We finish the inside walls and ceilings of new flats with our own crews and machines, and we keep those machines in repair ourselves.
We want a mobile robot that skim-coats walls and ceilings with putty, and would put 150 into service a year.

1. It skims walls from 250 mm above the floor up to 3.4 m, and ceilings up to 3.4 m.
2. It covers 50 square metres an hour.
3. The coat is flat within 3 mm under a 2 m straightedge, also where the wall is out of plumb.
4. It never pushes on a wall or ceiling with more than 150 N, and stands safely while it pushes.
5. It passes doorways 850 mm wide and 2.1 m high, takes ramps of 1:12, and drives at 0.35 m/s between rooms.
6. It weighs at most 160 kg.
7. Putty comes from our own feeders at up to 200 bar through a half-inch hose. Every putty passage must be easy to wash out after a shift.
8. The tool end carries a finishing head of 8 kg.
9. It runs on 48 V batteries, draws at most 3 kW and works 1.5 hours at that draw. It recharges within 8 hours from a 220 V, 16 A socket.
10. When power fails or someone presses stop, nothing may drop.
11. Two people can push a dead machine out of the way.
12. Batteries, blade and other parts that wear quickly can be changed on site with hand tools.
13. It works among wet putty and dust, and is stored between -10 and 45 °C.

## Design

**Reaching 3.4 m through a 2.1 m door**

The door and the ceiling fight each other, so I start there. The blade must cover 3,150 mm of wall. If I turn the head over, edge up near the ceiling and edge down near the floor, the turn alone gives about 640 mm. The mast must supply the other 2,510 mm and still fold under 2.1 m.

A carriage on a 1.6 m section travels 1,400 mm. One telescoping section adds 1,050 mm, which makes 2,450 mm: just short. So there are two moving sections in front of a fixed one, with 3,500 mm in all. Stowed, the highest point is the sprocket guard at 1,978 mm.

A second motor and screw for the upper section would ride on the mast and need more cable. I use a roller chain over two sprockets on the middle section instead, pinned to the fixed and front sections. It doubles the stroke of one 20 x 10 ball screw. The moving parts weigh about 71 kg. Counted double, that is 71 × 2 × 9.81 = 1.4 kN at the screw, against 2.6 kN from a 750 W motor through a 2:1 belt.

The holding brake sits on the screw itself, so a torn lift belt can't drop the mast. Nothing catches the front section if the chain breaks, or the carriage if its own belt does. Both need a catch that grips the rails when chain or belt goes slack, proved by a drop test. The catches' shape, their trigger and the room for them are still to be worked out. The load turns the screw with at most 1.4 kN × 10 mm / 2π = 2.2 Nm, and the brake holds 4 Nm.

The carriage hangs on a 25 mm steel cord belt. Carriage, arm and head weigh about 39 kg, or 383 N, against 700 N that the drive may use continuously. Their overhang puts about 1 kN on each of the four size 15 guide blocks.

The mast sections are 6063 extrusions. At 150 robots a year a die for each is reasonable: it gives the screw ports and, on the moving sections, ridges for the rails to be pushed against. Only the rail seats and the ridges' flanks are milled. The steel lift screw shrinks less than the aluminium mast. Over 1,414 mm and 30 K the difference is 0.5 mm, so its top bearing slides in a seat with 1.5 mm to spare.

**Keeping the blade on the wall**

A blade held stiffly would need a stiff mast, and a slim one at full height leans. So the 600 mm blade floats on two springs with 20 mm of travel and rocks 5 degrees each way. The springs press with 63 to 110 N. A sensor reads the float, and a ball screw slide with 300 mm of reach follows it, which takes out both the mast's lean and the wall's. For ceilings the spring collars are clamped 20 mm further back, which adds 46 N against 49 N of floating weight.

The reach drive could push 1.8 kN, so its current is limited to 120 N toward a wall. An overtravel switch stops all drives at about 105 N.

Above the slide come three wrist axes with 100:1 strain wave gears:

- Yaw carries no weight on a level floor. On one 2 degrees out, 24 kg × 9.81 × sin 2° × 0.6 m is 5 Nm, against 48.
- Pitch is the hard one. The head takes 8 × 9.81 × 0.45 = 35 Nm and the roll unit about 10. With the head turned over, 87 N of blade pressure at 0.40 m adds 35. That is 80 of 87 Nm, and at the end of the float, with 110 N, it is 89, before any drag of the blade. The axis stands still during a lane and has a brake.
- Roll needs 8 × 9.81 × 0.1 = 8 Nm, against 21.

Putty reaches the blade through a stainless header, 20 mm across with a 2 mm wall. At 200 bar the plain wall carries 20 × 16 / (2 × 2) = 80 MPa, and 304 yields at about 205. Round a bare 12 mm hole that rises to at least 2.5 × 80 = 200 MPa, so the welded seats and inlets must stiffen the holes. Each end has a screw plug and the six nozzles unscrew, so a brush goes straight through.

**Moving sideways, and not falling over**

Two fixed drive wheels would be simpler, but the robot would have to back out and turn twice for every lane. I steer both wheels instead, so it rolls sideways along the wall. Four swivel casters carry most of the weight. Each drive module slides on two posts under springs, so that six wheels share an uneven floor, and each tyre bears 340 N.

A 1:12 ramp asks for 183 × 9.81 / 12 = 150 N. The two wheel drives give 2 × 45 / 0.08 = 1,125 N, so grip sets the limit: on 680 N of tyre load it takes a coefficient of 0.22. On a level floor, steering against scrub needs about 0.5 × 340 × 0.025 = 4 Nm of 21.

While skimming, the robot stands on four jacks. The worst push is 120 N at the blade's greatest height, 4.34 m: 520 Nm. The weight holds against it with 183 × 9.81 × 0.548 m = 984 Nm about the rear jacks, and about 50 Nm less with the slide drawn in.

The frame is 30 mm square steel tube under a 1.9 mm deck, laser-cut, sawn and welded. Nearly all covers are 5052 sheet, and most of the wrist and of the mast's fittings is laser-cut, milled or turned 6061. None of these needs tooling of its own, and a bent cover or bracket can be remade singly. Motors, gears, guides, screws, casters, jacks and batteries are bought.

**Cables, building and repair**

Six drives sit in the rear cabinet and four in a tray under the slide, which keeps motor leads out of most of the mast. Two drag chains feed the front section and the carriage. The arm's 12 mm trunk cable rolls in a loop of 56 mm radius, which has no room to grow. A common cable asks for 7.5 diameters, or 90 mm, so this is a highly flexible one rated for 4, or 48 mm. The drag chains may bend their 8 mm leads to 38 mm, where common ones ask for 60, so these are of the same kind, good for 32 mm. The controller stops roll at half a turn each way for the hoses.

The welded frame gets its casters, jacks and drive modules first, then the fixed mast, cabinet and braces. The moving sections are hung on as one unit, and the screw's brake goes on before the hoist lets go. Slide, wrist and head follow. Each battery slides out sideways behind a lid, once four screws under the deck are out. The lift belt is reached through a hatch under the deck. The hatch carries the brake, so the mast must first be held. Its end stops would rest on the guide blocks' plastic ends, and a torn belt can leave it raised, so its rails need a hand clamp good for over 1.4 kN. Where it grips and what it rests on are still to be worked out. Seven screws free the blade.

**Against the brief**

1. Height: met. The edge reaches from 197 mm to 4.34 m on walls, and the wrist tips up past vertical for ceilings.
2. Rate: on walls the motion allows it, since a lane of 1.9 m² may take 136 s and needs 32 s at 100 mm/s. On ceilings it isn't shown: a 300 mm stroke covers 0.18 m² and may take 13 s, of which the jacks need about 10 to go down and up. A wider sweep from each stand must be found. The coat itself is to be tested.
3. Flatness: to be tested, with the mast fully out.
4. Push: the settings are 120 N toward walls and a stop near 105 N; toward ceilings only that stop limits the push. How far a moving axis overruns the switch is to be tested. Past the switch the float has 2.5 mm left, 5 ms at the 500 mm/s that lift and carriage can reach together. So while the blade faces up, the controller holds their joint rise to 20 mm/s, which leaves 125 ms. At the top of a wall the blade's upper edge can meet the ceiling, which neither float nor switch feels. So there the lift stands, and the carriage rises the last 100 mm at 20 mm/s with its drive held to 500 N. Less the 383 N that it carries, that leaves 117 N for the ceiling; this too is to be tested. Standing is met, over 900 against 520 Nm.
5. Doorway: met, 757 mm wide and, with the mast stowed and the carriage down, 1,978 mm high. Speed: met, 0.4 m/s, but only with the mast stowed and the carriage down. Otherwise a sudden stop could tip the robot, and the controller must hold it to 150 mm/s; that rule is to be tested. Ramps: met at the foot, where the wheels drop 22 of 25 mm; grip on wet dust is to be tested. Missed at the top, where they should rise 22 mm and have 14, so the robot rocks over on its drive wheels. The posts' stops must sit 10 mm higher, and the wheel motors be turned a quarter, so that their leads leave sideways and clear the frame. Full steering and droop then ask for about 225 mm of lead, and the loop has 220. When the robot drives ahead, the motors also reach under the front jacks' leads, which run only 19 mm above them. Longer loops that keep off the tyres, and a higher way for the jacks' leads, are still to be worked out.
6. Mass: missed. I estimate 183 kg, of which the batteries are 36. Leaving one out would still give 165 and would halve the running time. I see no cheap way to lose 23 kg, and the catches and the mast clamp will add some: would you accept that?
7. Putty: 200 bar is met in the plain pipe, with 80 of 205 MPa; the header's welded holes are to be calculated for pulsing pressure, and then proof-tested. Washing is met in the header, which a brush reaches; flushing the valve and the hoses is to be tested.
8. Head of 8 kg: met at rest, with 45 of 87 Nm on the pitch axis. Under full blade pressure that axis slightly passes its rating, so it needs a larger gear or softer float springs, chosen with the blade's drag counted in; then it is to be tested there, with drag.
9. Power: met, because the controller moves wheels and arm in turn. With the wheels parked, the drives' 52 A and the 24 V supply make 2.9 kW. Two 60 Ah batteries hold 5.76 kWh, or 1.9 hours at 3 kW. Charging takes 120 Ah / 18 A, or about 7 hours; the slow end of the charge is to be tested.
10. Nothing drops: met by brakes on lift, carriage, pitch and roll when power fails or someone presses stop. Missed if the lift chain or the carriage's belt breaks, until there are catches.
11. Pushing: met. Two screws raise each drive module, and the casters roll free. At 3% rolling drag that takes 183 × 9.81 × 0.03 = 54 N on a level floor. With the mast up, people too must keep to 150 mm/s, and the instructions must say so. The machine may also die standing on its jacks, which lock themselves, and the deck covers their tops. So they are a type that is wound up from below, with a 24 mm spanner on the hexagon above each foot.
12. Changes on site: met for batteries and blade. Missed for the lift belt until the mast has its clamp. The carriage's belt has to be drawn through the mast, which is to be tested.
13. Dirt and cold: the cabinet's doors are gasketed and its vents filtered. The tray's louvres are slots 3 mm wide, which alone would let dust onto its four drives, so filter mats are glued behind them. Both are to be tested, and the drives behind the mats for heat too. The lift screw's float covers the cold. The guide blocks have wipers, but the ball screws run bare and need wipers or covers. Storage from -10 to 45 °C isn't shown for batteries and electronics, so their makers must confirm it.

One more weak spot remains. The jack drivers on the control board may overheat under lasting load; a full stroke takes only 7.5 s. Ceilings keep them running most of the time, so their heating must be calculated before release.

The model that follows doesn't have the catches, the mast clamp, the drive wheels' longer rise, the relief of the pitch axis, the ball screws' wipers or the wider ceiling sweep yet. Its release waits for all of these, first the catches and the clamp, for the sums on the jack drivers and the header, and for your answer on the mass.

design.py (build123d, millimetres) builds the pieces and their assembly, and ends with product, the parts list, where each made piece names the folder of its shop programs. Its other words: bodies: what moves as one, the first standing still; joins: how the copies of a body hold; joints: a tree, each at 0 in the pose drawn; stops: copies that meet at the end of a range; couples: gears, screws, belts and cables; rolls: how it runs on the floor; springs: their two ends; cables: drawn only; order: each copy with the way it comes from, and how far; show: about six seconds of the product at work; along: threaded on before the wire is fixed; yearly: how many are made in a year; spec: the ratings, loads, sizes and flows of such a product; drives: what moves each axis; tools: tool points with their payload. Part 1 of 6:

FILE: design.py
"""Mobile wall and ceiling skim-coating robot: steered base, three-section mast, slide, three-axis wrist and sprung blade.

The robot faces -x. Each piece is drawn about the datum of the link that carries it.
"""

import math
from collections import defaultdict
from contextlib import contextmanager
from functools import cache

from build123d import *


def grid(us, vs):
    return [(u, v) for u in us for v in vs]


def both(size, about=0):
    return (about - size, about + size)


def polar(circle, count, first=0, about=(0, 0)):
    turns = [math.radians(first + 360 * k / count) for k in range(count)]
    return [(about[0] + circle / 2 * math.cos(a), about[1] + circle / 2 * math.sin(a)) for a in turns]


def shifted(points, *centres):
    return [(u + du, v + dv) for du, dv in centres for u, v in points]


# ---------------------------------------------------------------- sizes

# Stock gauges, and the inside bend radius of each
LINER, SKIN, SHEET, LID_T, TAB_T, STRIP, FORK_T = 0.91, 1.21, 1.52, 1.9, 2.28, 3.04, 3.42
PLATE_5, PLATE_6, PLATE_8, PLATE_10, PLATE_13 = 4.76, 6.35, 7.94, 9.53, 12.7
BEND = {LINER: 1.5, SKIN: 1.5, SHEET: 2, LID_T: 2, STRIP: 4, FORK_T: 4, PLATE_5: 6}

# Metric screws
PITCH = {3: 0.5, 4: 0.7, 5: 0.8, 6: 1, 8: 1.25, 10: 1.5, 12: 1.75}
CLEAR = {3: 3.4, 4: 4.5, 5: 5.5, 6: 6.6, 8: 9, 10: 11}
COUNTERBORE = {4: 7.8, 5: 9.5, 6: 11}
CLINCH_HOLE = 5.4  # M4 self-clinching nut
LEAD_IN = 0.5
PRESS, KEYED_FIT, KEYED_PLAY, BRONZE_PRESS = 0.03, 0.012, 0.02, 0.045
DOWEL_TIGHT, DOWEL_FREE = -0.02, 0.03  # reamed holes against their pin

# Servo motors by watts: square, length, pilot, bolt circle, shaft, shaft length, screw
MOTOR = {100: (40, 82, 30, 46, 8, 25, 4), 200: (60, 92, 50, 70, 14, 30, 5), 400: (60, 128, 50, 70, 14, 30, 5), 750: (80, 120, 70, 90, 19, 40, 5)}
MOTOR_FLANGE, ROLL_BRAKE_L = 8, 33
SHAFT_END = {8: (3, 9), 14: (5, 12.5), 19: (6, 16)}  # tapped centre holes DIN 332-D by shaft: thread, depth
MOTOR_HOLES = {watts: polar(size[3], 4, 45) for watts, size in MOTOR.items()}

# Strain wave gears by size: output, housing, flange, rear pilot, flange from, flange to, motor face, screw
WAVE = {20: (54, 72, 93, 60, 22, 30, 52, 4), 25: (66, 86, 107, 72, 26, 36, 60, 5)}
WAVE_HOLES = {20: polar(82, 6), 25: polar(96, 8, 22.5)}
OUTPUT_HOLES = {20: polar(36, 6, 30), 25: polar(46, 6, 30)}
WAVE_MOTOR = {20: 100, 25: 200}
WAVE_RATIO, WAVE_SPIGOT, ADAPTER_FLANGE = 100, 18, 8
# Each wave generator slides onto its motor's keyed shaft, and an end screw draws the floor of its hub against the shaft's end
END_SCREW_L, HUB_FLOOR_T = {20: 10, 25: 16}, {20: 3, 25: 5}
HUB_FLOOR = {size: [WAVE[size][6] - MOTOR[watts][5] - under for under in (HUB_FLOOR_T[size], 0)] for size, watts in WAVE_MOTOR.items()}

# Size 15 profile rails: M4 at 60 pitch, blocks with four M4 at 26 x 26
RAIL_W, RAIL_H, RAIL_PITCH, RAIL_END, RAIL_GRIP = 15, 12.5, 60, 20, 7.2
BLOCK_W, BLOCK_L, GUIDE_H, BLOCK_THREAD = 34, 57, 24, 6
BLOCK_HOLES = grid(both(13), both(13))
RAIL_Y = both(31)
RIDGE = 1.5  # each mast rail is pushed against a ridge, whose flank is milled in one pass with the rail's seat

# Frame; z = 0 is the top of the deck
DECK_Z, DECK_T = 198, LID_T
TUBE, TUBE_WALL, TUBE_R = 30, 1.5, 3
NOSE_X, STEP_X, TAIL_X, REAR_TUBE_X = -597, -278, 570, 555
NOSE_Y, DECK_Y, WELL_Y = 251, 356, 110
WELL_X = (NOSE_X + TUBE, 45)
CROSS_X, OUTRIGGER_X = (93, 310, 485), (-190, 50, 345)
FRAME_UNDER = -DECK_T - TUBE
CASTER_D, CASTER_TRAIL, CASTER_Y = 125, 40, 205
CASTER_X = (NOSE_X + 40, REAR_TUBE_X - 25)
CASTER_HOLES = grid(both(28), both(37.5))
CASTER_H, CASTER_PLATE = DECK_Z + FRAME_UNDER - PLATE_8, 4.5
JACK_OUT = 50  # ahead of its outrigger or the rear tube
JACKS = grid([OUTRIGGER_X[0] - JACK_OUT], both(318)) + grid([REAR_TUBE_X - JACK_OUT], both(331))
JACK_HOLES = grid(both(21), both(21))
JACK_D, JACK_STROKE, JACK_Z = 42, 60, FRAME_UNDER - PLATE_6
GROMMET_D, SMALL_GROMMET_D, DECK_PORTS = 32, 12, grid([385], both(55))  # cable ways
COVER_X, COVER_Y, SKIRT_X, SKIRT_Y, SKIRT_H = NOSE_X - 4, 255, (STEP_X - 5, -186), 360, 135
COVER_SCREWS = grid((-550, -300), both(232)) + grid([-235], both(232))
TAB_W, TAB_L, TAB_DROP = 16, 26, 1.2  # the tabs' tops stay under the cover's bend
COVER_SIDE_SCREWS = grid((-545, -430, -315), [TAB_W / 2 - TAB_L - TAB_DROP])
LIDAR_X = -652
LIDAR_BOLTS = grid([NOSE_X + TUBE / 2], (-26, 0, 26))
LIDAR_HOLES = grid(both(18, LIDAR_X), both(18))

# Steered drive wheels
DRIVE_X, DRIVE_Y = -70, (DECK_Y + WELL_Y + TUBE) / 2
WHEEL_D, WHEEL_W, HUB_D, CORE_D, FORK_IN, FORK_NECK = 160, 50, 116, 92, 31, 46
TIE_BARS = grid(both(92), [58])
POSTS = [(-62, -85), (62, 85)]
POST_D, POST_PLAY, POST_FLATS, BUSH_D, BUSH_Z = 16, 0.2, 27, 22, (25, 28, 65)
# Each post's M10 shank floats 0.5 all round in a boss of the frame, and is drawn tight with the module on it, which sets the spacing
PLUG_D, PLUG_L, BOSS_D, STUB_L = CLEAR[10], 28, 22, 60
STUB_BOSS = POSTS[0][0] + DRIVE_X - OUTRIGGER_X[0] - TUBE / 2
SPRUNG = (-BUSH_Z[0], 14)
MODULE_TOP = BUSH_Z[1] + PLATE_10
# 135 N a spring, 77 N at full droop: each tyre bears 340 N, and the casters keep 1100 N between them
WHEEL_SPRING = dict(wire=2.5, outer=28, active_coils=10, free_length=138, fitted_length=80)
LIFTERS, LIFTER_L = [(-48, -66), (48, 66)], 50  # screwed down on the deck, they raise a braked wheel so that the dead robot can be pushed
WHEEL_PORTS, WHEEL_PORT_D = grid([DRIVE_X + 86], both(DRIVE_Y - 36)), 16  # for the wheel motors' leads
FORK_TOP = DECK_Z + MODULE_TOP - WAVE[20][4]

# Side boxes and batteries
BOX_L, BOX_W, BOX_H, BOX_R, BOX_DROP = 745, 250, 342, 35, 16
BOX_X, BOX_Y = TAIL_X - BOX_L / 2, 250
BOX_FOOT = 21
BOX_FEET, BOX_TAIL_FEET = [grid([x], both(45)) for x in both(BOX_L / 2 - 14)]
BOX_CORNER_SCREWS = grid(both(BOX_L / 2 - 18), [-TAB_W / 2])
BOX_TAB_Y = BOX_Y + BOX_W / 2 - SKIN - TAB_T - 0.2
BULKHEAD_X, BULKHEAD_PORT, BULKHEAD_PORT_D = 36 - BOX_X, (0, 294), 28  # parts the battery from the wheel
LID_X, LID_Z, LID_LAP = 340, (15, 324), 22
SILL_SCREWS = grid(both(110), [LID_Z[0] + LID_LAP / 2])
FRAME_SCREWS = grid(both(LID_X - LID_LAP / 2), (LID_Z[0] + LID_LAP / 2, LID_Z[1] - LID_LAP / 2)) + [(0, LID_Z[1] - LID_LAP / 2)]
BOX_PORT, BOX_PORT_D = (60, 300), 50  # cable way to the cabinet
BATTERY = (420, 180, 235)  # passes the lid's opening
BATTERY_AT = grid([258], both(245))
BATTERY_FEET = grid(both(178), both(BATTERY[1] / 2 + 9))

# Cabinet
CABINET_X, CABINET_Y, CABINET_H, PANEL_H, HOOD_H = (168, 565), 120, 672, 600, 125
PANEL_LIP, HOOD_TAIL, HOOD_PORT, STOW_PORT = 28, 80, (-78, 632), (-70, 116)
DOOR_Z, DOOR_LAP, GASKET_T = (BOX_H + 2, CABINET_H - HOOD_H - 1), (20, 16), 1.5  # the gasket as squeezed
DOOR_WINDOW = (CABINET_X[0] + DOOR_LAP[0], CABINET_X[1] - DOOR_LAP[0]), (DOOR_Z[0] + DOOR_LAP[1], DOOR_Z[1] - DOOR_LAP[1])
DOOR_SCREWS = grid((CABINET_X[0] + 12, sum(CABINET_X) / 2, CABINET_X[1] - 12), (DOOR_Z[0] + 8, DOOR_Z[1] - 8))
SEAL_GAP, BOOT_D = 3, 48  # round the mast and the braces
VENT_Z, VENT_SCREWS = (120, 380), grid(both(80), [0])
PANEL_FEET = (230, 440)
HOOD_SCREWS = grid((200, 530), [PANEL_H - 25])
REAR_SCREWS = grid(both(CABINET_Y - 17), (90, PANEL_H - 90))
LAMP_AT, SOUNDER_AT, RADIO_AT, STOP_AT, INLET_GLAND_AT = (296, -72), (228, -72), (262, 5), (505, 0), (470, -85)
STEM_D = 22  # panel devices, 22 mm standard
ISOLATOR_AT, RELEASE_AT = (60, 470), (60, 550)
COUPLER_AT, COUPLER_LEAN = (405, -136, CABINET_H + 100), 26
COUPLER_FEET = grid((390, 425), [-92])
RACK_FEET, RACK_EARTH = grid((335, 455), [22]), (500, 110)
DECK_EARTH, HOOD_EARTH, BACK_EARTH, SIDE_EARTH = (418, 78), (420, 70), (60, 250), (545, PANEL_H / 2)  # studs
# Electrical units: length over the ears, height, depth; then x, z and the side of the rack
UNIT = {"drive": (110, 75, 32), "computer": (180, 110, 40), "charger": (220, 120, 44), "converter": (130, 60, 32),
        "contactor": (80, 55, 42), "fuse box": (120, 50, 36), "mains breaker": (110, 70, 40), "safety relay": (110, 25, 42), "resistor": (150, 30, 20)}
RACK = {"drive": [(x, z, -1) for z in (368, 446, 524) for x in (265, 489)], "computer": [(300, 512, 1)], "charger": [(425, 215, 1)],
        "converter": [(390, 215, -1)], "contactor": [(489, 320, 1)], "fuse box": [(485, 390, 1)], "mains breaker": [(489, 460, 1)],
        "safety relay": [(489, 512, 1)], "resistor": [(400, 120, -1)]}
EAR_T = 4
BASE_BOARD, BASE_BOARD_AT, BASE_BOARD_POSTS = (160, 100), (300, 400), grid([15], both(20))
BASE_PLUGS = {"supply": (-20, -42), "stop contacts": (30, -42), "computer": (-58, 43), "sounder": (-36, 43), "lamp": (-16, 43), "safety relay": (14, 43), "mast": (48, 43),
              "stow switch": (-73, -22), "drives": (-73, 14)}  # y downward
JACK_PLUGS = grid([73], (24, 8, -8, -24))
TOOL_BOARD, TOOL_PLUGS = (100, 64), {"supply": (36, 16), "wrist box": (36, -13)}
BOARD_T, BOARD_EDGE, STANDOFF_H = 1.6, 5, 10

# Fixed mast, lift screw and braces
SCREW_X, LIFT_MOTOR_X = 156, 100.7  # the motor's distance from the screw
FOOT_H, FOOT_ROOF, FOOT_STEP, FOOT_FLANGE, FOOT_Y, FOOT_FLANGE_Y = 56, 34, 38, 12, 54, 70
MOTOR_PLATE_X, MOTOR_PLATE_SCREWS, MOTOR_SLIDE = (-42, 44), grid(both(20), both(47)), (-8, 3)  # in to slip the belt on, out to tension it
DRAW_LUG, DRAW_SCREWS = (LIFT_MOTOR_X + 48, LIFT_MOTOR_X + 54), grid(both(20), [PLATE_8 / 2])
FOOT_BOLTS = grid((-18, 65, 122), both(61))
FOOT_DOWELS, HATCH_SCREWS = [(40, -61), (10, 61)], grid((-37, 94), both(61))
FOOT_DOWEL_HOLES = (8 + DOWEL_FREE, 8.2)  # in deck and hatch: the first dowel locates, and the second only clocks
BELT_WINDOW = (-45, 132), both(46)  # the lift belt is changed from below
BRAKE_D, BRAKE_H, BRAKE_HUB, BRAKE_HOLES, BRAKE_Z = 75, 34, 22, polar(66, 3), -DECK_T - STRIP  # on the screw itself, under the hatch
FIXED_X, FIXED_TOP, FIXED_D, FIXED_Y, FIXED_IN, FIXED_WEB = 168, 1810, 60, 42, 33, 3.5
FIXED_Z = DECK_Z + FOOT_H
FIXED_L = FIXED_TOP - FIXED_Z
FIXED_PORTS, FIXED_CELLS = grid(both(22), both(37.5)), grid(both(11.5), both(37.5))
PORT_D, PORT_THREAD = 5, 20
SUPPORT = {15: (52, 40, 50, 5, 15), 12: (44, 36, 44, 4, 10)}  # FK15 and FK12 end bearings: square, pilot, circle, screw, flange
SUPPORT_HOLES = {size: polar(s[2], 4, 45) for size, s in SUPPORT.items()}
SUPPORT_PILOT = 17
LIFT_LEAD, LIFT_NUT_HOLES = 10, grid(both(11.75), both(20.35))  # 20 x 10 ball nut
LIFT_TEETH, BELT_PITCH, BELT_BACK = (24, 48), 5, 1.95  # HTD 5M
LIFT_PULLEY_Z = 16
CARRIER_Z, CARRIER_H, LUG_H = 1713, 194, 90
TOP_SEAT_D, TOP_RELIEF_D, TOP_FLOAT = 28.02, 22, 1.5  # bearing 6001 slides in its seat as the aluminium mast grows and shrinks against the steel screw
CARRIER_BLOCKS, CARRIER_SCREWS = both(66), grid([0], (-23, 3, 29))
GUIDE_X, GUIDE_Y, GUIDE_TOP = (47, 100), -55, 1815
GUIDE_SCREWS, GUIDE_FEET = both(22), grid((55, 70), [-78])
STOW_SWITCH, FLAG_OUT = (72, 116), 10
BRACE_D, BRACE_WALL, BRACE_Y, BRACE_END, BRACE_SLEEVE_D = 32, 1.2, 66, 18, 13
BRACE_TOP, BRACE_FOOT = (208, 1645), (CROSS_X[2], DECK_Z + 35)
BRACE_L = math.dist(BRACE_TOP, BRACE_FOOT)
BRACE_LEAN = math.degrees(math.atan2(BRACE_FOOT[0] - BRACE_TOP[0], BRACE_TOP[1] - BRACE_FOOT[1]))
BRACE_PORTS = grid([BRACE_TOP[0] + (BRACE_TOP[1] - DECK_Z - CABINET_H) * math.tan(math.radians(BRACE_LEAN))], both(BRACE_Y))
BRACE_BLOCK_SCREWS = grid(both(18), both(12))
LIFT = (-250, 800)  # each moving section against the one behind it

# Middle mast and its chain (08B)
MIDDLE_X, MIDDLE_Z, MIDDLE_L, MIDDLE_D, MIDDLE_Y, MAST_WALL = 57, 520, 1620, 38, 50, 2
MIDDLE_PORTS, MIDDLE_FACE = grid([-11], RAIL_Y), 3
MIDDLE_RAIL, MIDDLE_BLOCKS = (298, 1240), (1180, 1430)  # the rail's start and length; the blocks' heights
CHAIN_PITCH, CHAIN_LINKS, SPROCKET_TEETH, CHAIN_H, CHAIN_W = 12.7, 280, 13, 11.8, 17
SPROCKET_R = CHAIN_PITCH / 2 / math.sin(math.pi / SPROCKET_TEETH)
CHAIN_SPAN = (CHAIN_LINKS - SPROCKET_TEETH) / 2 * CHAIN_PITCH
SPROCKET_OUT = (CHAIN_SPAN - MIDDLE_L) / 2
SHOULDER, FORK_GAP, FORK_OUT, TENSION = 14, 10, 22, 3
LIFT_STOPS = grid(RAIL_Y, (MIDDLE_RAIL[0] - 9, sum(MIDDLE_RAIL) + 9))
NUT_BRACKET_Z, NUT_BRACKET_SCREWS, NUT_BORE = 25, grid(RAIL_Y, (15, 75)), 37
# The arm's weight leans the nut bracket's two rollers on the fixed section's web, which keeps side load off the lift screw
ROLLER, ROLLER_PLAY, ROLLER_PIN_L, ROLLER_PROUD = (6, 19, 12), 0.2, 55, 4  # track roller NATR6: bore, outside, width
ROLLER_AT = (FIXED_X + FIXED_D / 2 - FIXED_WEB - ROLLER[1] / 2 - MIDDLE_X, NUT_BRACKET_Z + 14)
ANCHOR_SCREWS, ANCHOR_FLOOR, ANCHOR_Z, ANCHOR_W = grid([0], both(14)), 5.5, 450, 26
CHAIN_PIN, ANCHOR_PIN = 4.5, (GUIDE_H + MIDDLE_D / 2 - SPROCKET_R, 0)
GUARD_Z, GUARD_H, GUARD_OUT = 1545, 163, 55
GUARD_X, GUARD_SCREWS = (3, MIDDLE_D / 2 + GUARD_OUT + SKIN), grid(RAIL_Y, (1570, 1610))

# Front mast and carriage belt
FRONT_X, FRONT_Z, FRONT_L, FRONT_D, FRONT_Y, WING = 2, 650, 1610, 24, 52, 33
FRONT_PORTS = grid([0], RAIL_Y)
FRONT_RAIL, REAR_RAIL = (5, 1600), (220, 1360)
PULLEY_TEETH, BELT_W, PULLEY_X = 24, 25, -15.5
PULLEY_Z, IDLER_Z, HEAD_H, HEAD_Y, PULLEY_ROOM, IDLER_OUT = FRONT_L + 50, -36, 95, (-40, 44), 79, 24
ELBOW_Y, ELBOW_X, ELBOW_SHAFT = 94, 42, 35
HEAD_GAP, HEAD_SEAT = BELT_W / 2 + 2.5, 22
PULLEY_BEARING, PULLEY_SEAT_D = (25, 42, 9), 42.02  # a bearing 6905 in each cheek of the head
JACKING_SCREWS = grid([PULLEY_X], both((HEAD_GAP + IDLER_OUT) / 2))  # they push the idler's axle down to tension the belt
JUNCTION_Y, JUNCTION_D = -62, 29
# The junction box's lower rear corner is cut away for the near drag chain's loop, which rises there when the mast is stowed
JUNCTION = [(x, FRONT_L + z, r) for x, z, r in ((-30, -35, 8), (36, -35, 8), (36, 12, 8), (82, 58, 8), (104, 58, 8), (104, 112, 12), (-30, 112, 55))]
JUNCTION_MOUNTS = grid([PULLEY_X], both(12, PULLEY_Z))
TERMINALS_AT, CROSSING, CROSSING_D = (45, FRONT_L + 78), (-14, FRONT_L + 9), 25
TERMINAL_HOLES = grid(both(38), [0])
JUNCTION_SCREWS = [(-19, FRONT_L - 24), (25, FRONT_L - 24), (93, FRONT_L + 100), (22, FRONT_L + 100)]
CONDUIT_D, CONDUIT_AT, CLIP_Z = 25, (-8, -69), (690, 1040, 1430)
DRAG_H, DRAG_W, DRAG_R, DRAG_PITCH = 20, 32, 48, 25
NEAR_CHAIN_Y, FAR_CHAIN_Y = -93.5, FRONT_Y + STRIP
NEAR_CHAIN = [(62, 380), (62, 1388), (167, 1388), (90, 1050), (90, 1000)]  # the inner face
FAR_CHAIN = [(60, 1260), (60, 1396), (162, 1396), (120, 1060), (120, 140)]
NEAR_BRACKET_Z, FAR_BRACKET_Z, FLAG_Z, LIMIT_Z = both(11, 400), both(11, 160), both(10, 200), both(11, 140)
NEAR_PIVOT, FAR_PIVOT = (NEAR_CHAIN[-1][0] + DRAG_H / 2, NEAR_CHAIN[-1][1] + 12), (FAR_CHAIN[0][0] - DRAG_H / 2, FAR_CHAIN[0][1] + 9)
NEAR_END_SCREWS, FAR_END_STUDS = shifted(grid((-24, -10), [-24]), NEAR_PIVOT), shifted(grid([0], (0, 22)), FAR_PIVOT)
CARRIAGE = (-1250, 150)

# Carriage and lower slide; z = 0 is the middle of the beams
CARRIAGE_Z, CARRIAGE_SPAN, CARRIAGE_BLOCKS = 1990, (-80, 109), (-48, 77)
CLAMP_Z, CLAMP_T = (-18, 47), 12.5
CLAMP_SCREWS = grid(both(17.5), (-8, 14.5, 37))
CHEEK_EDGE = grid([-PLATE_13 / 2], (-72, -48, 45, 77, 101))
BEAM_L, BEAM_W, BEAM_H, SLOT_Z = 525, 30, 60, both(15)
BEAM_Y = FRONT_Y + PLATE_6 + BEAM_W / 2
CHEEK_SCREWS = grid((-30, -52, -128, -150), SLOT_Z)
BEAM_TAIL, SLOT_LIP = (-50, -75), 2.2
SADDLE_X, SADDLE_BLOCKS, SADDLE_BOLTS = (-522, -340), (-486, -390), (-512, -350)
SLIDE_Y, SCREW_Z, REACH_LEAD = 83, 86, 5
BRIDGE_X, BRIDGE_T, BRIDGE_BOLTS = (-262, -190), 8, (-250, -202)
TRAY_X, TRAY_Y, TRAY_H = (-527, -112), 88, 104
TRAY_BOLTS, TRAY_SCREWS = (-140,), (-485, -154)
TRAY_FITTINGS, TRAY_FRONT_PORT, TRAY_LID_PORT = grid(both(36), [52]), (-34, 80), (-135, 0)
TRAY_DRIVES, TRAY_STRIP = (-455, -370, -285, -200), (-507, 0)
TRAY_VENTS = grid((TRAY_X[0] + 100, TRAY_X[1] - 115), [52])  # each of three slots, with a filter mat behind them
RANGER_HOLES = grid([SADDLE_X[0] + 13], both(12, -34))
REACH, REACH_STOP = (-130, 170), (378, 391)  # the stop collar along the screw

# Upper slide; its datum is on the yaw axis, under the deck plate
YAW_X, BAR_X, BAR_W, BAR_H, BAR_WALL = -545, (-210, 283), 30, 43, 2
SLIDE_RAIL = (-177, 460)
SLIDE_DECK_X, SLIDE_SCREWS = (-205, 66), (-187, -67, 53)
NUT_BLOCK_X, NUT_BLOCK_SCREWS = (11, 36), grid([23.5], both(26))
REACH_NUT_HOLES = grid(both(16.45), both(9.5))  # 16 x 5 ball nut
CAMERA_HOLES = grid([-190], both(14, 43))
# The arm's trunk cable lies in a flat loop on the saddle, from a clip there to one under the nut block's toe; the loop fills the room between the guide blocks and rolls with the reach, so the cable is a highly flexible one rated for 4 diameters
TRUNK_D, TRUNK_CLIP, TRUNK_LOOP_R, TRUNK_LOOP_X, TRUNK_LANE_Y = 12, (16, 8), 56, -362, 48
SADDLE_CLIP, SLIDE_CLIP = (SADDLE_X[0] + 13, TRUNK_LOOP_R - TRUNK_CLIP[0]), (-5, TRUNK_CLIP[0] - TRUNK_LOOP_R)
TOE_W, TOE_T = 14, 8
PEDESTAL_D, PEDESTAL_H, PEDESTAL_TOP, PEDESTAL_HOLES = 128, 52, 9, polar(116, 6, 30)

# Yaw link; its datum is the gear's output face
TABLE_X, TABLE_Y = (-120, 80), (-85, 76)
TABLE_Z = (WAVE[25][4] - PLATE_13, WAVE[25][4])
ARM_BOLTS, ARM_DOWELS = [grid(xs, [sum(TABLE_Z) / 2]) for xs in ((-108, -65, 25, 62), (-86, 44))]
PITCH_AT = (-270, 195)
ARM_FAR = TABLE_Y[1] + PLATE_10
YAW_COVER_X, YAW_COVER_Y, YAW_COVER_Z = (-60, 172), -65, (-40, 312)
YAW_COVER_SCREWS = [(-40, 60), (45, 60), (-40, 225)]
PLUG_AT, EYE_AT, COVER_BACK_PORT, COVER_FRONT_PORT = (45, 172), (8, 215), (-32, 160), (5, 278)
TOOL_BOX, TOOL_BOX_AT = (184, 112, 42), (-319, 357)
TOOL_BOX_SCREWS = grid(both(TOOL_BOX[0] / 2 - 8), both(36))
TOOL_BOX_MOUNTS, TOOL_BOX_GLANDS = grid((15, 60), [-44]), both(18)
YAW, PITCH_POSE, PITCH_RANGE, ROLL = 135, 8, (-45, 100), 180
# Hard stops: a hardened pin in the moving link meets one of two in the other, about 2 degrees past each end of the range
YAW_PIN_D, PITCH_PIN_D, PITCH_PIN_TURN = 6, 8, -106
YAW_PIN, YAW_STOPS = polar(96, 1, 180), [polar(96, 1, 180 + end)[0] for end in both(YAW + 9)]
PITCH_PIN, PITCH_STOPS = polar(120, 1, PITCH_PIN_TURN), [polar(120, 1, PITCH_PIN_TURN - end, PITCH_AT)[0] for end in (PITCH_RANGE[0] - 10, PITCH_RANGE[1] + 10)]

# Pitch link; its datum is on the pitch axis
ROLL_Z, RING_X, RING_D = -84, (-55, -40), 140
PITCH_FACE = ARM_FAR - WAVE[25][4]
PITCH_PLATE_Y = (PITCH_FACE - PLATE_13, PITCH_FACE)
RING_SCREWS, RING_DOWELS = [grid([sum(PITCH_PLATE_Y) / 2], zs) for zs in ((-24, 0, 24), both(12))]
TUBE_SCREWS, TUBE_DOWELS = [p for p in polar(126, 6) if p[0] < 60], polar(126, 2, 90)
VALVE_HOLES = polar(74, 3)
ROLL_TUBE_D, ROLL_TUBE_L, ROLL_TUBE_FLANGE = 110, 184, 8
ROLL_PORT = Rot(0, 0, 40) * Pos(0, -ROLL_TUBE_D / 2, 115) * Rot(90, 0, 0)
OUTLET_Y, OUTLET_RISE = both(16), 92
SHELF_X, SHELF_Y, SHELF_Z = (-130, 28), -45, 35
SHELF_SCREWS = grid((-25, 10), [sum(PITCH_PLATE_Y) / 2])
WRIST_BOX, WRIST_BOX_AT = (116, 80, 108), (-24, -3)
WRIST_BOX_HOLES = shifted(grid(both(35), both(24)), WRIST_BOX_AT)

# Skimming head; its datum is on the roll axis, at the back of the housing
FLANGE_D, FLANGE_T, FLANGE_SPIGOT, FLANGE_HOLES = 186, 12, 144, polar(160, 4, 45)
HEAD_X = RING_X[0] - ROLL_TUBE_L - ADAPTER_FLANGE - WAVE[20][5] - FLANGE_T
HOUSING_L, HOUSING_Y, HOUSING_Z, SIDE_T = 189, 150, (-14, 172), 8
CHIN_L, CHIN_Y, CHIN_Z, CHIN_KNEE = 106, 70, -102, -18
CHIN = [(-HOUSING_Y, CHIN_KNEE), (-CHIN_Y, CHIN_Z), (CHIN_Y, CHIN_Z), (HOUSING_Y, CHIN_KNEE)]
CHIN_PORT = (-30, -20)
HOUSING_SCREWS = grid(both(HOUSING_Y - SIDE_T / 2), (10, 80, 148))
SIDE_X, SIDE_PITCH = (PLATE_5 - HOUSING_L - STRIP) / 2, 62
HEAD_LID_SCREWS, HEAD_FLOOR_SCREWS = grid(both(SIDE_PITCH, SIDE_X), [HOUSING_Z[1] - 9.5]), grid([SIDE_X - SIDE_PITCH], both(HOUSING_Y - SIDE_T / 2))
ROD_Y = both(126)
SPRING_RODS, GUIDE_RODS = grid(ROD_Y, [80]), grid(ROD_Y, (6, 154))
BUSHING = {12: (21, 30, 42, 27, 6, 32, 4), 8: (15, 24, 32, 21, 5, 24, 3)}  # LMH ball bushings: body, length, flange's length, width and thickness, holes, screw
BUSHING_HOLES = {d: grid([0], both(size[5] / 2)) for d, size in BUSHING.items()}
FLOAT, FLOAT_SWITCH_AT, OVERTRAVEL_AT = 20, (85, 58), (-85, 58)
TARGET_D, TARGET_L, TARGET_H = 8, 10, 5.3  # the head of a steel bolt in the yoke is the overtravel switch's target
COLLAR_L, WASHER_T = 8, 2.5
FLOAT_SEATS = (PLATE_5 - HOUSING_L + BUSHING[12][1] + 2 * COLLAR_L, -STRIP - BUSHING[12][1] - WASHER_T)
# The pair presses with 63 to 110 N. For ceilings their seat collars are clamped 20 further back, which adds 46 N against the float's 49 N of weight
FLOAT_SPRING = dict(wire=1.8, outer=18.5, active_coils=17, free_length=130, fitted_length=round(FLOAT_SEATS[1] - FLOAT_SEATS[0], 2))
YOKE_X, YOKE_T, PIVOT, ROCKER_H, ROCKER_Y, ROCK = -248, PLATE_10, (-272, 58), 36, 75, 5
YOKE_WEB, EAR_SCREWS = ROCKER_H / 2 + 0.2, grid([YOKE_X + YOKE_T / 2], both(10))
YOKE_EAR = YOKE_WEB + FORK_T
PIN_GROOVE = -2 * YOKE_EAR - 0.2
ROCK_GAP = ROCKER_Y * math.tan(math.radians(ROCK))
ROCK_SPRINGS = grid(both(55), [PIVOT[1]])
ROCK_SPRING = dict(wire=1.2, outer=12, active_coils=7, free_length=34, fitted_length=26)
EDGE_AT, BLADE_LEAN, BLADE_W, BLADE_H, BLADE_T = (-378, 229), 25, 600, 135, 0.76
HOLDER_Z, HOLDER_LIP, HOLDER_T = (-293, -100), 14, SHEET
BLADE_SCREWS = grid(range(-270, 271, 90), [-118])
HEADER, HEADER_WALL, HEADER_Z, HEADER_L = 20, 2, -148, 524  # for 20 MPa
HEADER_AT = (HOLDER_T + HEADER / 2, HEADER_Z)
NOZZLE_SEAT, NOZZLE_OUT, SPIGOT_D, SPIGOT_L, CAP_L = 5, 15, 12, 3, 14
OUTLETS = grid(range(-250, 251, 100), [HEADER_Z])
RIB_SCREWS = [(12, -183), (25, -211)]
INLETS = grid(both(55), [HEADER_Z])
CONE = [(10.1, 21), (8.15, 16.4)]  # 24 degrees: diameter and height in the inlet

# ---------------------------------------------------------------- datums of the links, in the working pose

BASE = Pos(0, 0, DECK_Z)
FOOT = BASE * Pos(SCREW_X, 0, 0)
BRAKE = FOOT * Pos(0, 0, BRAKE_Z)
FIXED = Pos(FIXED_X, 0, FIXED_Z)
CARRIER = Pos(MIDDLE_X + MIDDLE_D / 2 + GUIDE_H, 0, CARRIER_Z)
MIDDLE = Pos(MIDDLE_X, 0, MIDDLE_Z)
FRONT = Pos(FRONT_X, 0, FRONT_Z)
CAR = Pos(FRONT_X - FRONT_D / 2 - GUIDE_H, 0, CARRIAGE_Z)
SLIDE = Pos(YAW_X, 0, CARRIAGE_Z + BEAM_H / 2 + PLATE_10 + GUIDE_H + BAR_H)
TURRET = SLIDE * Pos(0, 0, PLATE_6 + PEDESTAL_H)
WRIST = TURRET * Pos(PITCH_AT[0], 0, PITCH_AT[1]) * Rot(0, PITCH_POSE, 0)
HEAD = WRIST * Pos(HEAD_X, 0, ROLL_Z)
BLADE_ON_HEAD = Pos(EDGE_AT[0], 0, EDGE_AT[1]) * Rot(0, -BLADE_LEAN, 0)
BLADE = HEAD * BLADE_ON_HEAD

# ---------------------------------------------------------------- features
# A feature runs along "x", "y" or "z" over a span; its points are (y, z), (x, z) or (x, y).

ADD, CUT = Mode.ADD, Mode.SUBTRACT
AXES = {"x": Vector(1, 0, 0), "y": Vector(0, 1, 0), "z": Vector(0, 0, 1)}
PLANES = {"x": Plane.YZ, "y": Plane.XZ, "z": Plane.XY}


def spot(axis, level, point):
    u, v = point
    return {"x": (level, u, v), "y": (u, level, v), "z": (u, v, level)}[axis]


def plane(axis, level):
    return Plane(AXES[axis] * level, PLANES[axis].x_dir, PLANES[axis].z_dir)


def rectangle(us, vs, radius=0):
    return [(us[0], vs[0], radius), (us[1], vs[0], radius), (us[1], vs[1], radius), (us[0], vs[1], radius)]


def mirrored(half):
    """An outline from its half on the positive side of the second coordinate."""
    return [*half, *[(p[0], -p[1], *p[2:]) for p in reversed(half)]]


def swapped(points):
    return [(p[1], p[0], *p[2:]) for p in points]


def outline(corners):
    """A face through corners (u, v) or (u, v, radius)."""
    spots, turns = [Vector(*p[:2]) for p in corners], []
    for k, here in enumerate(spots):
        back, on = (spots[k - 1] - here).normalized(), (spots[(k + 1) % len(spots)] - here).normalized()
        radius, half = (*corners[k], 0)[2], math.radians(back.get_angle(on)) / 2
        if radius:
            crown = here + (back + on).normalized() * (radius / math.sin(half) - radius)
            turns.append([here + back * (radius / math.tan(half)), crown, here + on * (radius / math.tan(half))])
        else:
            turns.append([here])
    edges = []
    for before, turn in zip(turns[-1:] + turns, turns):
        if (turn[0] - before[-1]).length > 1e-5:
            edges.append(Edge.make_line(before[-1], turn[0]))
        if len(turn) == 3:
            edges.append(Edge.make_three_point_arc(*turn))
    return Face(Wire(edges))


def prism(axis, span, *outlines, mode=ADD):
    with BuildSketch(plane(axis, span[0])) as sketch:
        add([outline(corners) for corners in outlines])
    extrude(sketch.sketch, span[1] - span[0], dir=AXES[axis], mode=mode)


def block(xs, ys, zs, mode=ADD):
    prism("z", zs, rectangle(xs, ys), mode=mode)


def rod(d, axis, span, at=((0, 0),), mode=ADD):
    with BuildSketch(plane(axis, span[0])) as sketch:
        with Locations(*at):
            Circle(d / 2)
    extrude(sketch.sketch, span[1] - span[0], dir=AXES[axis], mode=mode)


def holes(d, axis, span, at=((0, 0),)):
    rod(d, axis, span, at, CUT)


def tapped(size, axis, face, depth, at):
    """Blind threads, with the tap drill three pitches deeper; depth is signed."""
    holes(size, axis, (face, face + depth), at)
    holes(round(size - PITCH[size], 1), axis, (face, face + depth + math.copysign(3 * PITCH[size], depth)), at)


def bore(d, axis, face, depth, at=(0, 0)):
    """A seat with a lead-in chamfer at its mouth; depth is signed."""
    holes(d, axis, (face, face + depth), [at])
    with Locations(Plane(spot(axis, face, at), z_dir=AXES[axis] * math.copysign(1, depth))):
        Cone(d / 2 + LEAD_IN, d / 2, LEAD_IN, align=(Align.CENTER, Align.CENTER, Align.MIN), mode=CUT)


def turned(*profile, mode=ADD):
    """A body about z through (diameter, z); a third figure chamfers that corner."""
    spots, corners = [Vector(p[0] / 2, p[1]) for p in profile], []
    for k, here in enumerate(spots):
        size = (*profile[k], 0)[2]
        near = (spots[k - 1], spots[(k + 1) % len(spots)])
        corners += [tuple(here + (p - here).normalized() * size)[:2] for p in near] if size else [tuple(here)[:2]]
    with BuildSketch(Plane.XZ) as sketch:
        add(outline(corners))
    revolve(sketch.sketch, Axis.Z, mode=mode)


def folds(path, t, radius=None):
    """The section of a bent sheet: path is one face, and the metal lies to its left."""
    spots, near, far = [Vector(*p[:2]) for p in path], [], []
    lefts = [Vector(0, 0, 1).cross(b - a).normalized() for a, b in zip(spots, spots[1:])]
    for corner, here, a, b in zip(path, spots, lefts[:1] + lefts, lefts + lefts[-1:]):
        turn, inner = a.cross(b).Z, (*corner, radius or BEND[t])[2]
        radii = (0, 0) if abs(turn) < 1e-9 else (inner + t, inner) if turn > 0 else (inner, inner + t)
        near.append((here.X, here.Y, radii[0]))
        far.append((*tuple(here + (a + b) * (t / (1 + a.dot(b))))[:2], radii[1]))
    return near + far[::-1]


def pan(xs, ys, t, walls):
    """A sheet on z = 0 with walls folded up at -x, +x, -y and +y, to the heights given (0: none)."""
    flat = [(a + (BEND[t] + t) * bool(low), b - (BEND[t] + t) * bool(high)) for (a, b), low, high in ((xs, *walls[:2]), (ys, *walls[2:]))]
    for axis, span, (a, b), (low, high) in (("y", flat[1], xs, walls[:2]), ("x", flat[0], ys, walls[2:])):
        prism(axis, span, folds([(a, low)] * bool(low) + [(a, 0), (b, 0)] + [(b, high)] * bool(high), t))


def slots(axis, span, length, width, at):
    prism(axis, span, *[rectangle(both(length / 2, u), both(width / 2, v), width / 2) for u, v in at], mode=CUT)


def rail_holes(start, length):
    return range(start + RAIL_END, start + length, RAIL_PITCH)


def ridges(face):
    """The sections of the two ridges on a mast's face, which is at x = face."""
    flank = RAIL_Y[1] - RAIL_W / 2
    return [rectangle((face, face + math.copysign(RIDGE, face)), (way * (flank - RIDGE), way * flank)) for way in (-1, 1)]


def ears(kind):
    return grid(both(UNIT[kind][0] / 2 - 5), [0])


def board_holes(size):
    return grid(both(size[0] / 2 - BOARD_EDGE), both(size[1] / 2 - BOARD_EDGE)) + BASE_BOARD_POSTS * (size == BASE_BOARD)


def pulley_d(teeth):
    """Over the teeth, 1.14 under the pitch circle."""
    return teeth * BELT_PITCH / math.pi - 1.14


# ---------------------------------------------------------------- parts list

STEEL, C45, STAINLESS = "mild steel S235", "steel C45", "stainless steel 304"
ALU, ALU_SHEET, ALU_PROFILE = "aluminium 6061-T6", "aluminium 5052-H32", "aluminium 6063-T6"
BLACK, YELLOW, WHITE, GREY = "#17181a paint", "#f5c400 paint", "#eef0f2 paint", "#8d9198 paint"
BRIGHT, ZINC, BARE, DARK, ORANGE = "aluminium", "zinc steel", "stainless steel", "black plastic", "#c8481e plastic"
PIECES = {}


def listed(entry, title=None):
    def register(make):
        make = cache(make)
        make.title = title or make.__name__.removeprefix("make_").replace("_", " ").capitalize()
        make.entry = PIECES[make.title] = {key: value for key, value in entry.items() if value}
        if "bought" not in entry:
            make.entry["folder"] = make.__name__.removeprefix("make_")
        return make
    return register


def made(material, finish, threads=None):
    return listed({"material": material, "finish": finish, "threads": threads})


def bought(name, finish=None, grams=None, threads=None, material=None, title=None):
    return listed({"bought": name, "finish": finish, "grams": grams, "threads": threads, "material": material}, title)


def thread(size, axis, span, at=((0, 0),), male=False, pitch=None):
    return [{"male": male, "d": size, "pitch": pitch or PITCH[size], "from": spot(axis, span[0], p), "to": spot(axis, span[1], p)} for p in at]


# ---------------------------------------------------------------- frame and covers

@made(STEEL, BLACK)
def make_deck():
    through = (-DECK_T, 0)
    drives, boxes = grid([DRIVE_X], both(DRIVE_Y)), grid([BOX_X], both(BOX_Y))
    with BuildPart() as deck:
        prism("z", through, mirrored([(NOSE_X, NOSE_Y, 4), (STEP_X, NOSE_Y, 4), (STEP_X, DECK_Y, 4), (TAIL_X, DECK_Y, 4)]))
        prism("z", through, *[rectangle(both(TAB_W / 2 + 2, BOX_X + x), both(BOX_TAB_Y), 1) for x, _ in BOX_CORNER_SCREWS])  # ears for the side boxes' tabs
        # the well that the tray and the mast sections sink into
        prism("z", through, mirrored([(WELL_X[0], WELL_Y, 3), (WELL_X[1], WELL_Y, 3), (WELL_X[1], 46, 3), (CROSS_X[0] - TUBE / 2 + 2, 46, 3)]), mode=CUT)
        prism("z", through, rectangle((WELL_X[1] - 10, 75), (36, 100), 3), mode=CUT)  # for the far drag chain's end
        prism("z", through, rectangle([SCREW_X + x for x in BELT_WINDOW[0]], BELT_WINDOW[1], 10), mode=CUT)
        for side in (-1, 1):  # lightening windows, closed by the nose cover and the boxes' floors
            windows = [((-536, -314), (142, 238)), ((-290, -212), (150, 220)), ((-266, -212), (245, 344)), ((98, 326), (156, 344)), ((366, 420), (150, 330)), ((452, 534), (150, 330))]
            prism("z", through, *[rectangle(xs, (side * a, side * b), 12) for xs, (a, b) in windows], mode=CUT)
        holes(GROMMET_D, "z", through, DECK_PORTS)
        holes(WHEEL_PORT_D, "z", through, WHEEL_PORTS)
        holes(150, "z", through, drives)
        holes(PLUG_D, "z", through, shifted(POSTS, *drives))
        holes(CLEAR[8], "z", through, shifted(FOOT_BOLTS, (SCREW_X, 0)))
        for d, place in zip(FOOT_DOWEL_HOLES, shifted(FOOT_DOWELS, (SCREW_X, 0))):
            holes(d, "z", through, [place])
        holes(CLEAR[4], "z", through, LIDAR_BOLTS + shifted(HATCH_SCREWS, (SCREW_X, 0)) + shifted(BOX_FEET, *boxes) + grid(PANEL_FEET, both(CABINET_Y - 17)))
        holes(CLINCH_HOLE, "z", through, COVER_SCREWS + shifted(BOX_TAIL_FEET, *boxes))
        holes(4, "z", through, [DECK_EARTH])
        holes(CLEAR[5], "z", through, shifted(BATTERY_FEET, *BATTERY_AT) + RACK_FEET + GUIDE_FEET)
    return deck.part


def frame_tube(length, d=0, bores=()):
    with BuildPart() as tube:
        prism("y", both(length / 2), rectangle(both(TUBE / 2), both(TUBE / 2), TUBE_R))
        prism("y", both(length / 2), rectangle(both(TUBE / 2 - TUBE_WALL), both(TUBE / 2 - TUBE_WALL), TUBE_R - TUBE_WALL), mode=CUT)
        if bores:
            holes(d, "z", both(TUBE), bores)
    return tube.part


@made(STEEL, BLACK)
def make_frame_rail():
    return frame_tube(REAR_TUBE_X - TUBE / 2 - WELL_X[0])


@made(STEEL, BLACK)
def make_front_tube():
    return frame_tube(2 * NOSE_Y, 9.2, [(0, y) for _, y in LIDAR_BOLTS])


@made(STEEL, BLACK)
def make_rear_tube():
    return frame_tube(2 * DECK_Y, 12, [(0, y) for _, y in shifted(BOX_TAIL_FEET, *grid([0], both(BOX_Y)))])


@made(STEEL, BLACK)
def make_cross_tube():
    return frame_tube(2 * WELL_Y)


@made(STEEL, BLACK)
def make_outrigger():
    return frame_tube(DECK_Y - WELL_Y - TUBE)


@made(STEEL, BLACK)
def make_post_stub():
    return frame_tube(STUB_L, BOSS_D, [(0, STUB_BOSS - STUB_L / 2)])


@made(STEEL, BLACK)
def make_post_boss():
    with BuildPart() as boss:
        turned((PLUG_D, 0), (BOSS_D - 0.1, 0, LEAD_IN), (BOSS_D - 0.1, TUBE, LEAD_IN), (PLUG_D, TUBE))
    return boss.part


@made(STEEL, BLACK)
def make_caster_pad():
    through = (0, PLATE_8)
    with BuildPart() as pad:
        prism("z", through, rectangle(both(38), (WELL_Y + 16 - CASTER_Y, NOSE_Y - CASTER_Y), 5))
        prism("z", through, rectangle(both(18), (-64, 33), 10), mode=CUT)
        holes(8, "z", through, CASTER_HOLES)
    return pad.part


@made(STEEL, BLACK)
def make_jack_pad():
    through = (0, PLATE_6)
    with BuildPart() as pad:
        prism("z", through, rectangle((-31, JACK_OUT + TUBE / 2), both(31), 5))
        holes(JACK_D + 1, "z", through)
        holes(5, "z", through, JACK_HOLES)
    return pad.part

@made(STEEL, BLACK)
def make_cover_tab():
    """Welded to the deck's edge, for a screw through the side of a cover."""
    with BuildPart() as tab:
        prism("z", (0, TAB_T), rectangle((-TAB_W / 2, TAB_L - TAB_W / 2), both(TAB_W / 2), 1))
        holes(CLINCH_HOLE, "z", (0, TAB_T))
    return tab.part


@made(ALU_SHEET, BLACK)
def make_belt_hatch():
    """Carries the screw's brake, centred by the foot's dowels."""
    (front, rear), (_, side), sheet = *BELT_WINDOW, (-STRIP, 0)
    with BuildPart() as hatch:
        prism("z", sheet, rectangle((front - 2, rear + 6), both(side + 6), 2))
        prism("z", sheet, *[rectangle(both(8, x), both(12, y - math.copysign(4, y)), 4) for x, y in HATCH_SCREWS + FOOT_DOWELS])
        holes(26, "z", sheet)
        holes(CLEAR[4], "z", sheet, HATCH_SCREWS)
        for d, place in zip(FOOT_DOWEL_HOLES, FOOT_DOWELS):
            holes(d, "z", sheet, [place])
        holes(CLINCH_HOLE, "z", sheet, BRAKE_HOLES)
    return hatch.part


@made(STEEL, BLACK)
def make_brace_lug():
    height = BRACE_FOOT[1] - DECK_Z
    with BuildPart() as lug:
        prism("y", both(PLATE_8 / 2), swapped(mirrored([(0, 22), (height + 15, 14, 10)])))
        holes(8, "y", both(PLATE_8), [(0, height)])
    return lug.part


@made(ALU_SHEET, YELLOW)
def make_nose_cover():
    curl, nose_drop, arch_x, flange_end = BEND[SHEET] + SHEET, -39, -425, SKIRT_X[0] - 3
    top = (0, SHEET)
    with BuildPart() as cover:
        prism("x", (COVER_X + curl, flange_end), folds([(COVER_Y, 7 - SKIRT_H), (COVER_Y, SHEET), (-COVER_Y, SHEET), (-COVER_Y, 7 - SKIRT_H)], SHEET))
        # the arch over the casters
        prism("y", both(COVER_Y), [(COVER_X, nose_drop), (arch_x, nose_drop, 16), (arch_x, 7 - SKIRT_H, 16), (flange_end, 7 - SKIRT_H), (flange_end, -2 * SKIRT_H), (COVER_X, -2 * SKIRT_H)], mode=CUT)
        prism("y", both(COVER_Y - curl), folds([(SKIRT_X[0], SHEET), (COVER_X, SHEET), (COVER_X, FRAME_UNDER + 0.5)], SHEET))
        block(SKIRT_X, both(SKIRT_Y), top)
        prism("z", top, rectangle((WELL_X[0], 0), both(WELL_Y), 3), mode=CUT)
        holes(CLEAR[4], "z", top, COVER_SCREWS + LIDAR_BOLTS)
        holes(CLEAR[4], "y", both(COVER_Y), COVER_SIDE_SCREWS)
    return cover.part


@made(ALU_SHEET, YELLOW)
def make_corner_skirt():
    with BuildPart() as skirt:
        prism("z", both(SKIRT_H / 2), folds([(0, SKIRT_Y - COVER_Y), (0, 0), (SKIRT_X[1] - SKIRT_X[0], 0)], SHEET))
    return skirt.part


@made(ALU_SHEET, BRIGHT)
def make_lidar_bracket():
    with BuildPart() as bracket:
        prism("z", (0, STRIP), rectangle((LIDAR_X - 32, WELL_X[0]), both(36), 6))
        holes(CLINCH_HOLE, "z", (0, STRIP), LIDAR_BOLTS)
        holes(CLEAR[4], "z", (0, STRIP), LIDAR_HOLES)
        holes(12.5, "z", (0, STRIP), [(LIDAR_X, 0)])
    return bracket.part


def box_side(drop):
    return [(-BOX_L / 2, -drop), (BOX_L / 2, -drop), (BOX_L / 2, BOX_H, BOX_R), (-BOX_L / 2, BOX_H, BOX_R)]


@made(ALU_SHEET, BLACK)
def make_box_wrap():
    end, foot = BOX_L / 2, BOX_L / 2 - BOX_FOOT
    with BuildPart() as wrap:
        prism("y", both(BOX_W / 2 - SKIN), folds([(foot, 0), (end, 0), (end, BOX_H, BOX_R - SKIN), (-end, BOX_H, BOX_R - SKIN), (-end, 0), (-foot, 0)], SKIN))
        holes(CLINCH_HOLE, "z", (0, SKIN), BOX_FEET)
        holes(CLEAR[4], "z", (0, SKIN), BOX_TAIL_FEET)
    return wrap.part


@made(ALU_SHEET, BLACK)
def make_box_wall():
    with BuildPart() as wall:
        prism("y", both(LINER / 2), box_side(0))
        holes(BOX_PORT_D, "y", both(SKIN), [BOX_PORT])
    return wall.part


@made(ALU_SHEET, BLACK)
def make_box_frame():
    with BuildPart() as frame:
        prism("y", both(SKIN / 2), box_side(BOX_DROP))
        prism("y", both(SKIN), rectangle(both(LID_X - LID_LAP), (LINER, LID_Z[1] - LID_LAP), 6), mode=CUT)  # down to the floor: the battery slides out
        holes(CLINCH_HOLE, "y", both(SKIN), FRAME_SCREWS)
        holes(CLEAR[4], "y", both(SKIN), BOX_CORNER_SCREWS)
    return frame.part


@made(ALU_SHEET, WHITE)
def make_box_lid():
    with BuildPart() as lid:
        prism("y", both(SKIN / 2), rectangle(both(LID_X), LID_Z, 3))
        holes(CLEAR[4], "y", both(SKIN), FRAME_SCREWS + SILL_SCREWS)
    return lid.part


@made(ALU_SHEET, BLACK)
def make_box_sill():
    """Fills the frame's opening under the lid, and comes off with the lid."""
    with BuildPart() as sill:
        prism("y", both(SKIN / 2), rectangle(both(LID_X - LID_LAP - 0.4), (LINER + 0.4, LID_Z[0] + LID_LAP), 6))
        holes(CLINCH_HOLE, "y", both(SKIN), SILL_SCREWS)
    return sill.part


@made(ALU_SHEET, BLACK)
def make_box_floor():
    """Floor and bulkhead of the battery's room; stitch welded, and the seams sealed."""
    with BuildPart() as floor:
        prism("y", both(BOX_W / 2 - SKIN), folds([(BULKHEAD_X, BOX_H - SKIN), (BULKHEAD_X, 0), (BOX_L / 2 - BOX_FOOT, 0)], LINER))
        holes(BULKHEAD_PORT_D, "x", both(3, BULKHEAD_X), [BULKHEAD_PORT])
        for way, (x, y) in zip((-1, 1), BATTERY_AT):
            holes(CLEAR[5], "z", (0, LINER), shifted(BATTERY_FEET, (x - BOX_X, y - way * BOX_Y)))
    return floor.part


def cabinet_side(way):
    """Lies on its outer face; y runs up the far side (way 1) and down the near side (way -1)."""
    half, front_lip, front = PANEL_H / 2, CABINET_Y - FIXED_Y - SEAL_GAP, both(3, CABINET_X[0])
    level = lambda z: way * (z - half)
    flat = lambda points: [(x, level(z), *more) for x, z, *more in points]
    with BuildPart() as side:
        pan(CABINET_X, both(half), SKIN, (front_lip, PANEL_LIP, PANEL_LIP, PANEL_LIP))
        for y, z in ((FOOT_FLANGE_Y, FOOT_FLANGE), (FOOT_Y, FOOT_H)):  # the lip follows the mast foot
            block(front, (level(0), level(z + 0.5)), (CABINET_Y - y - 0.5, front_lip), CUT)
        prism("z", (0, SKIN), flat(rectangle(*DOOR_WINDOW, 4)), mode=CUT)
        holes(CLINCH_HOLE, "y", both(3, level(0)), grid(PANEL_FEET, [17]))
        holes(CLINCH_HOLE, "x", both(3, CABINET_X[1]), [(level(z), 17) for y, z in REAR_SCREWS if y > 0])
        holes(CLINCH_HOLE, "z", (0, SKIN), flat(HOOD_SCREWS + DOOR_SCREWS))
        holes(STEM_D, "z", (0, SKIN), flat([(BRACE_FOOT[0], BRACE_FOOT[1] - DECK_Z)]))  # for the brace's bolt
        holes(BOX_PORT_D, "z", (0, SKIN), flat(shifted([BOX_PORT], (BOX_X, 0))))
        holes(4, "z", (0, SKIN), flat([SIDE_EARTH]))
        if way < 0:
            holes(SMALL_GROMMET_D, "x", front, [(level(STOW_PORT[1]), CABINET_Y + STOW_PORT[0])])
    return side.part


@made(ALU_SHEET, WHITE)
def make_cabinet_side():
    return cabinet_side(-1)


@made(ALU_SHEET, WHITE)
def make_far_cabinet_side():
    return cabinet_side(1)


@made(ALU_SHEET, WHITE)
def make_cabinet_door():
    """The white panel between side box and hood: the drives are behind the near one; breaker, fuses, relay and board behind the far one."""
    with BuildPart() as door:
        prism("y", both(SKIN / 2), rectangle((CABINET_X[0] + 3, CABINET_X[1] - 3), DOOR_Z, 3))
        holes(CLEAR[4], "y", both(SKIN), DOOR_SCREWS)
    return door.part


@made(ALU_SHEET, YELLOW)
def make_cabinet_back():
    with BuildPart() as back:
        prism("x", (0, SKIN), rectangle(both(CABINET_Y - 3), (0, PANEL_H), 3))
        holes(CLEAR[4], "x", (0, SKIN), REAR_SCREWS)
        holes(STEM_D + 0.5, "x", (0, SKIN), [ISOLATOR_AT, RELEASE_AT])
        holes(4, "x", (0, SKIN), [BACK_EARTH])
        slots("x", (0, SKIN), 60, 5, shifted(grid(both(36), range(-30, 31, 12)), *grid([0], VENT_Z)))
        holes(CLINCH_HOLE, "x", (0, SKIN), shifted(VENT_SCREWS, *grid([0], VENT_Z)))
    return back.part


@made(ALU_SHEET, YELLOW)
def make_cabinet_hood():
    """Drawn upside down: z = 0 is its top, and y is the cabinet's -y."""
    over = lambda points: [(x, -y) for x, y in points]
    xs, top = (CABINET_X[0] - SKIN - 0.5, CABINET_X[1] + 2 * SKIN + 0.5), (0, SKIN)
    with BuildPart() as hood:
        pan(xs, both(CABINET_Y + SKIN), SKIN, (HOOD_H, HOOD_TAIL, HOOD_H, HOOD_H))  # the back panel swings out from under the short rear skirt
        prism("z", (0, HOOD_H), rectangle((0, FIXED_X + FIXED_D / 2 + SEAL_GAP), both(FIXED_Y + SEAL_GAP), 2 + SEAL_GAP), mode=CUT)
        holes(BRACE_D + 4, "z", top, BRACE_PORTS)
        holes(STEM_D + 0.5, "z", top, over([LAMP_AT, SOUNDER_AT, RADIO_AT, STOP_AT, INLET_GLAND_AT]))
        holes(CLEAR[4], "z", top, over(COUPLER_FEET))
        holes(4, "z", top, over([HOOD_EARTH]))
        holes(CLEAR[4], "y", both(CABINET_Y + 2), [(x, CABINET_H - z) for x, z in HOOD_SCREWS])
        holes(GROMMET_D, "x", both(3, xs[0]), [(-HOOD_PORT[0], CABINET_H - HOOD_PORT[1])])  # cable way to the mast
    return hood.part


@made(ALU_SHEET, YELLOW)
def make_splash_lip():
    with BuildPart() as lip:
        prism("x", (0, SKIN), [(-35, 0), (35, 0), (35, 37, 4), (-35, 37, 4)])
    return lip.part


def coupler_screws():
    lean = math.radians(COUPLER_LEAN)
    return [(COUPLER_AT[0] + s * math.sin(lean), COUPLER_AT[2] - CABINET_H + s * math.cos(lean)) for s in (-32, -6)]


@made(ALU_SHEET, BLACK)
def make_coupler_bracket():
    face = COUPLER_AT[1] + 25
    with BuildPart() as bracket:
        prism("x", (378, 437), folds([(face, 105), (face, 0), (face + 27, 0)], STRIP))
        prism("y", both(5, face), [(437, 25), (437, 105), (412, 105)], mode=CUT)
        holes(CLINCH_HOLE, "z", (0, STRIP), COUPLER_FEET)
        holes(CLEAR[4], "y", both(5, face), coupler_screws())
    return bracket.part


@made(ALU_SHEET, BRIGHT)
def make_electronics_rack():
    sheet = both(PLATE_5 / 2)
    windows = [*[(xs, (345, 555)) for xs in ((237, 303), (327, 363), (396, 420), (451, 527))], ((345, 435), (140, 305)), ((465, 515), (140, 300))]
    with BuildPart() as rack:
        prism("x", (320, 470), folds([(sheet[0], 90), (sheet[0], 0), (34, 0)], PLATE_5))
        prism("y", sheet, [(310, 90, 4), (549, 90, 6), (549, 570, 6), (204, 570, 6), (204, 325, 6), (310, 325, 6)])
        holes(CLEAR[5], "z", (0, PLATE_5), RACK_FEET)
        holes(4, "y", sheet, [p for kind, places in RACK.items() for x, z, _ in places for p in shifted(ears(kind), (x, z))] + [RACK_EARTH])
        holes(3, "y", sheet, shifted(board_holes(BASE_BOARD), BASE_BOARD_AT))
        prism("y", sheet, *[rectangle(xs, zs, 12) for xs, zs in windows], mode=CUT)  # ways for cables and air
    return rack.part


def circuit_board(size):
    with BuildPart() as board:
        prism("z", (0, BOARD_T), rectangle(both(size[0] / 2), both(size[1] / 2)))
        holes(3.2, "z", (0, BOARD_T), board_holes(size))
    return board.part


@made("FR4", "green plastic")
def make_base_board():
    return circuit_board(BASE_BOARD)


@made("FR4", "green plastic")
def make_tool_board():
    return circuit_board(TOOL_BOARD)
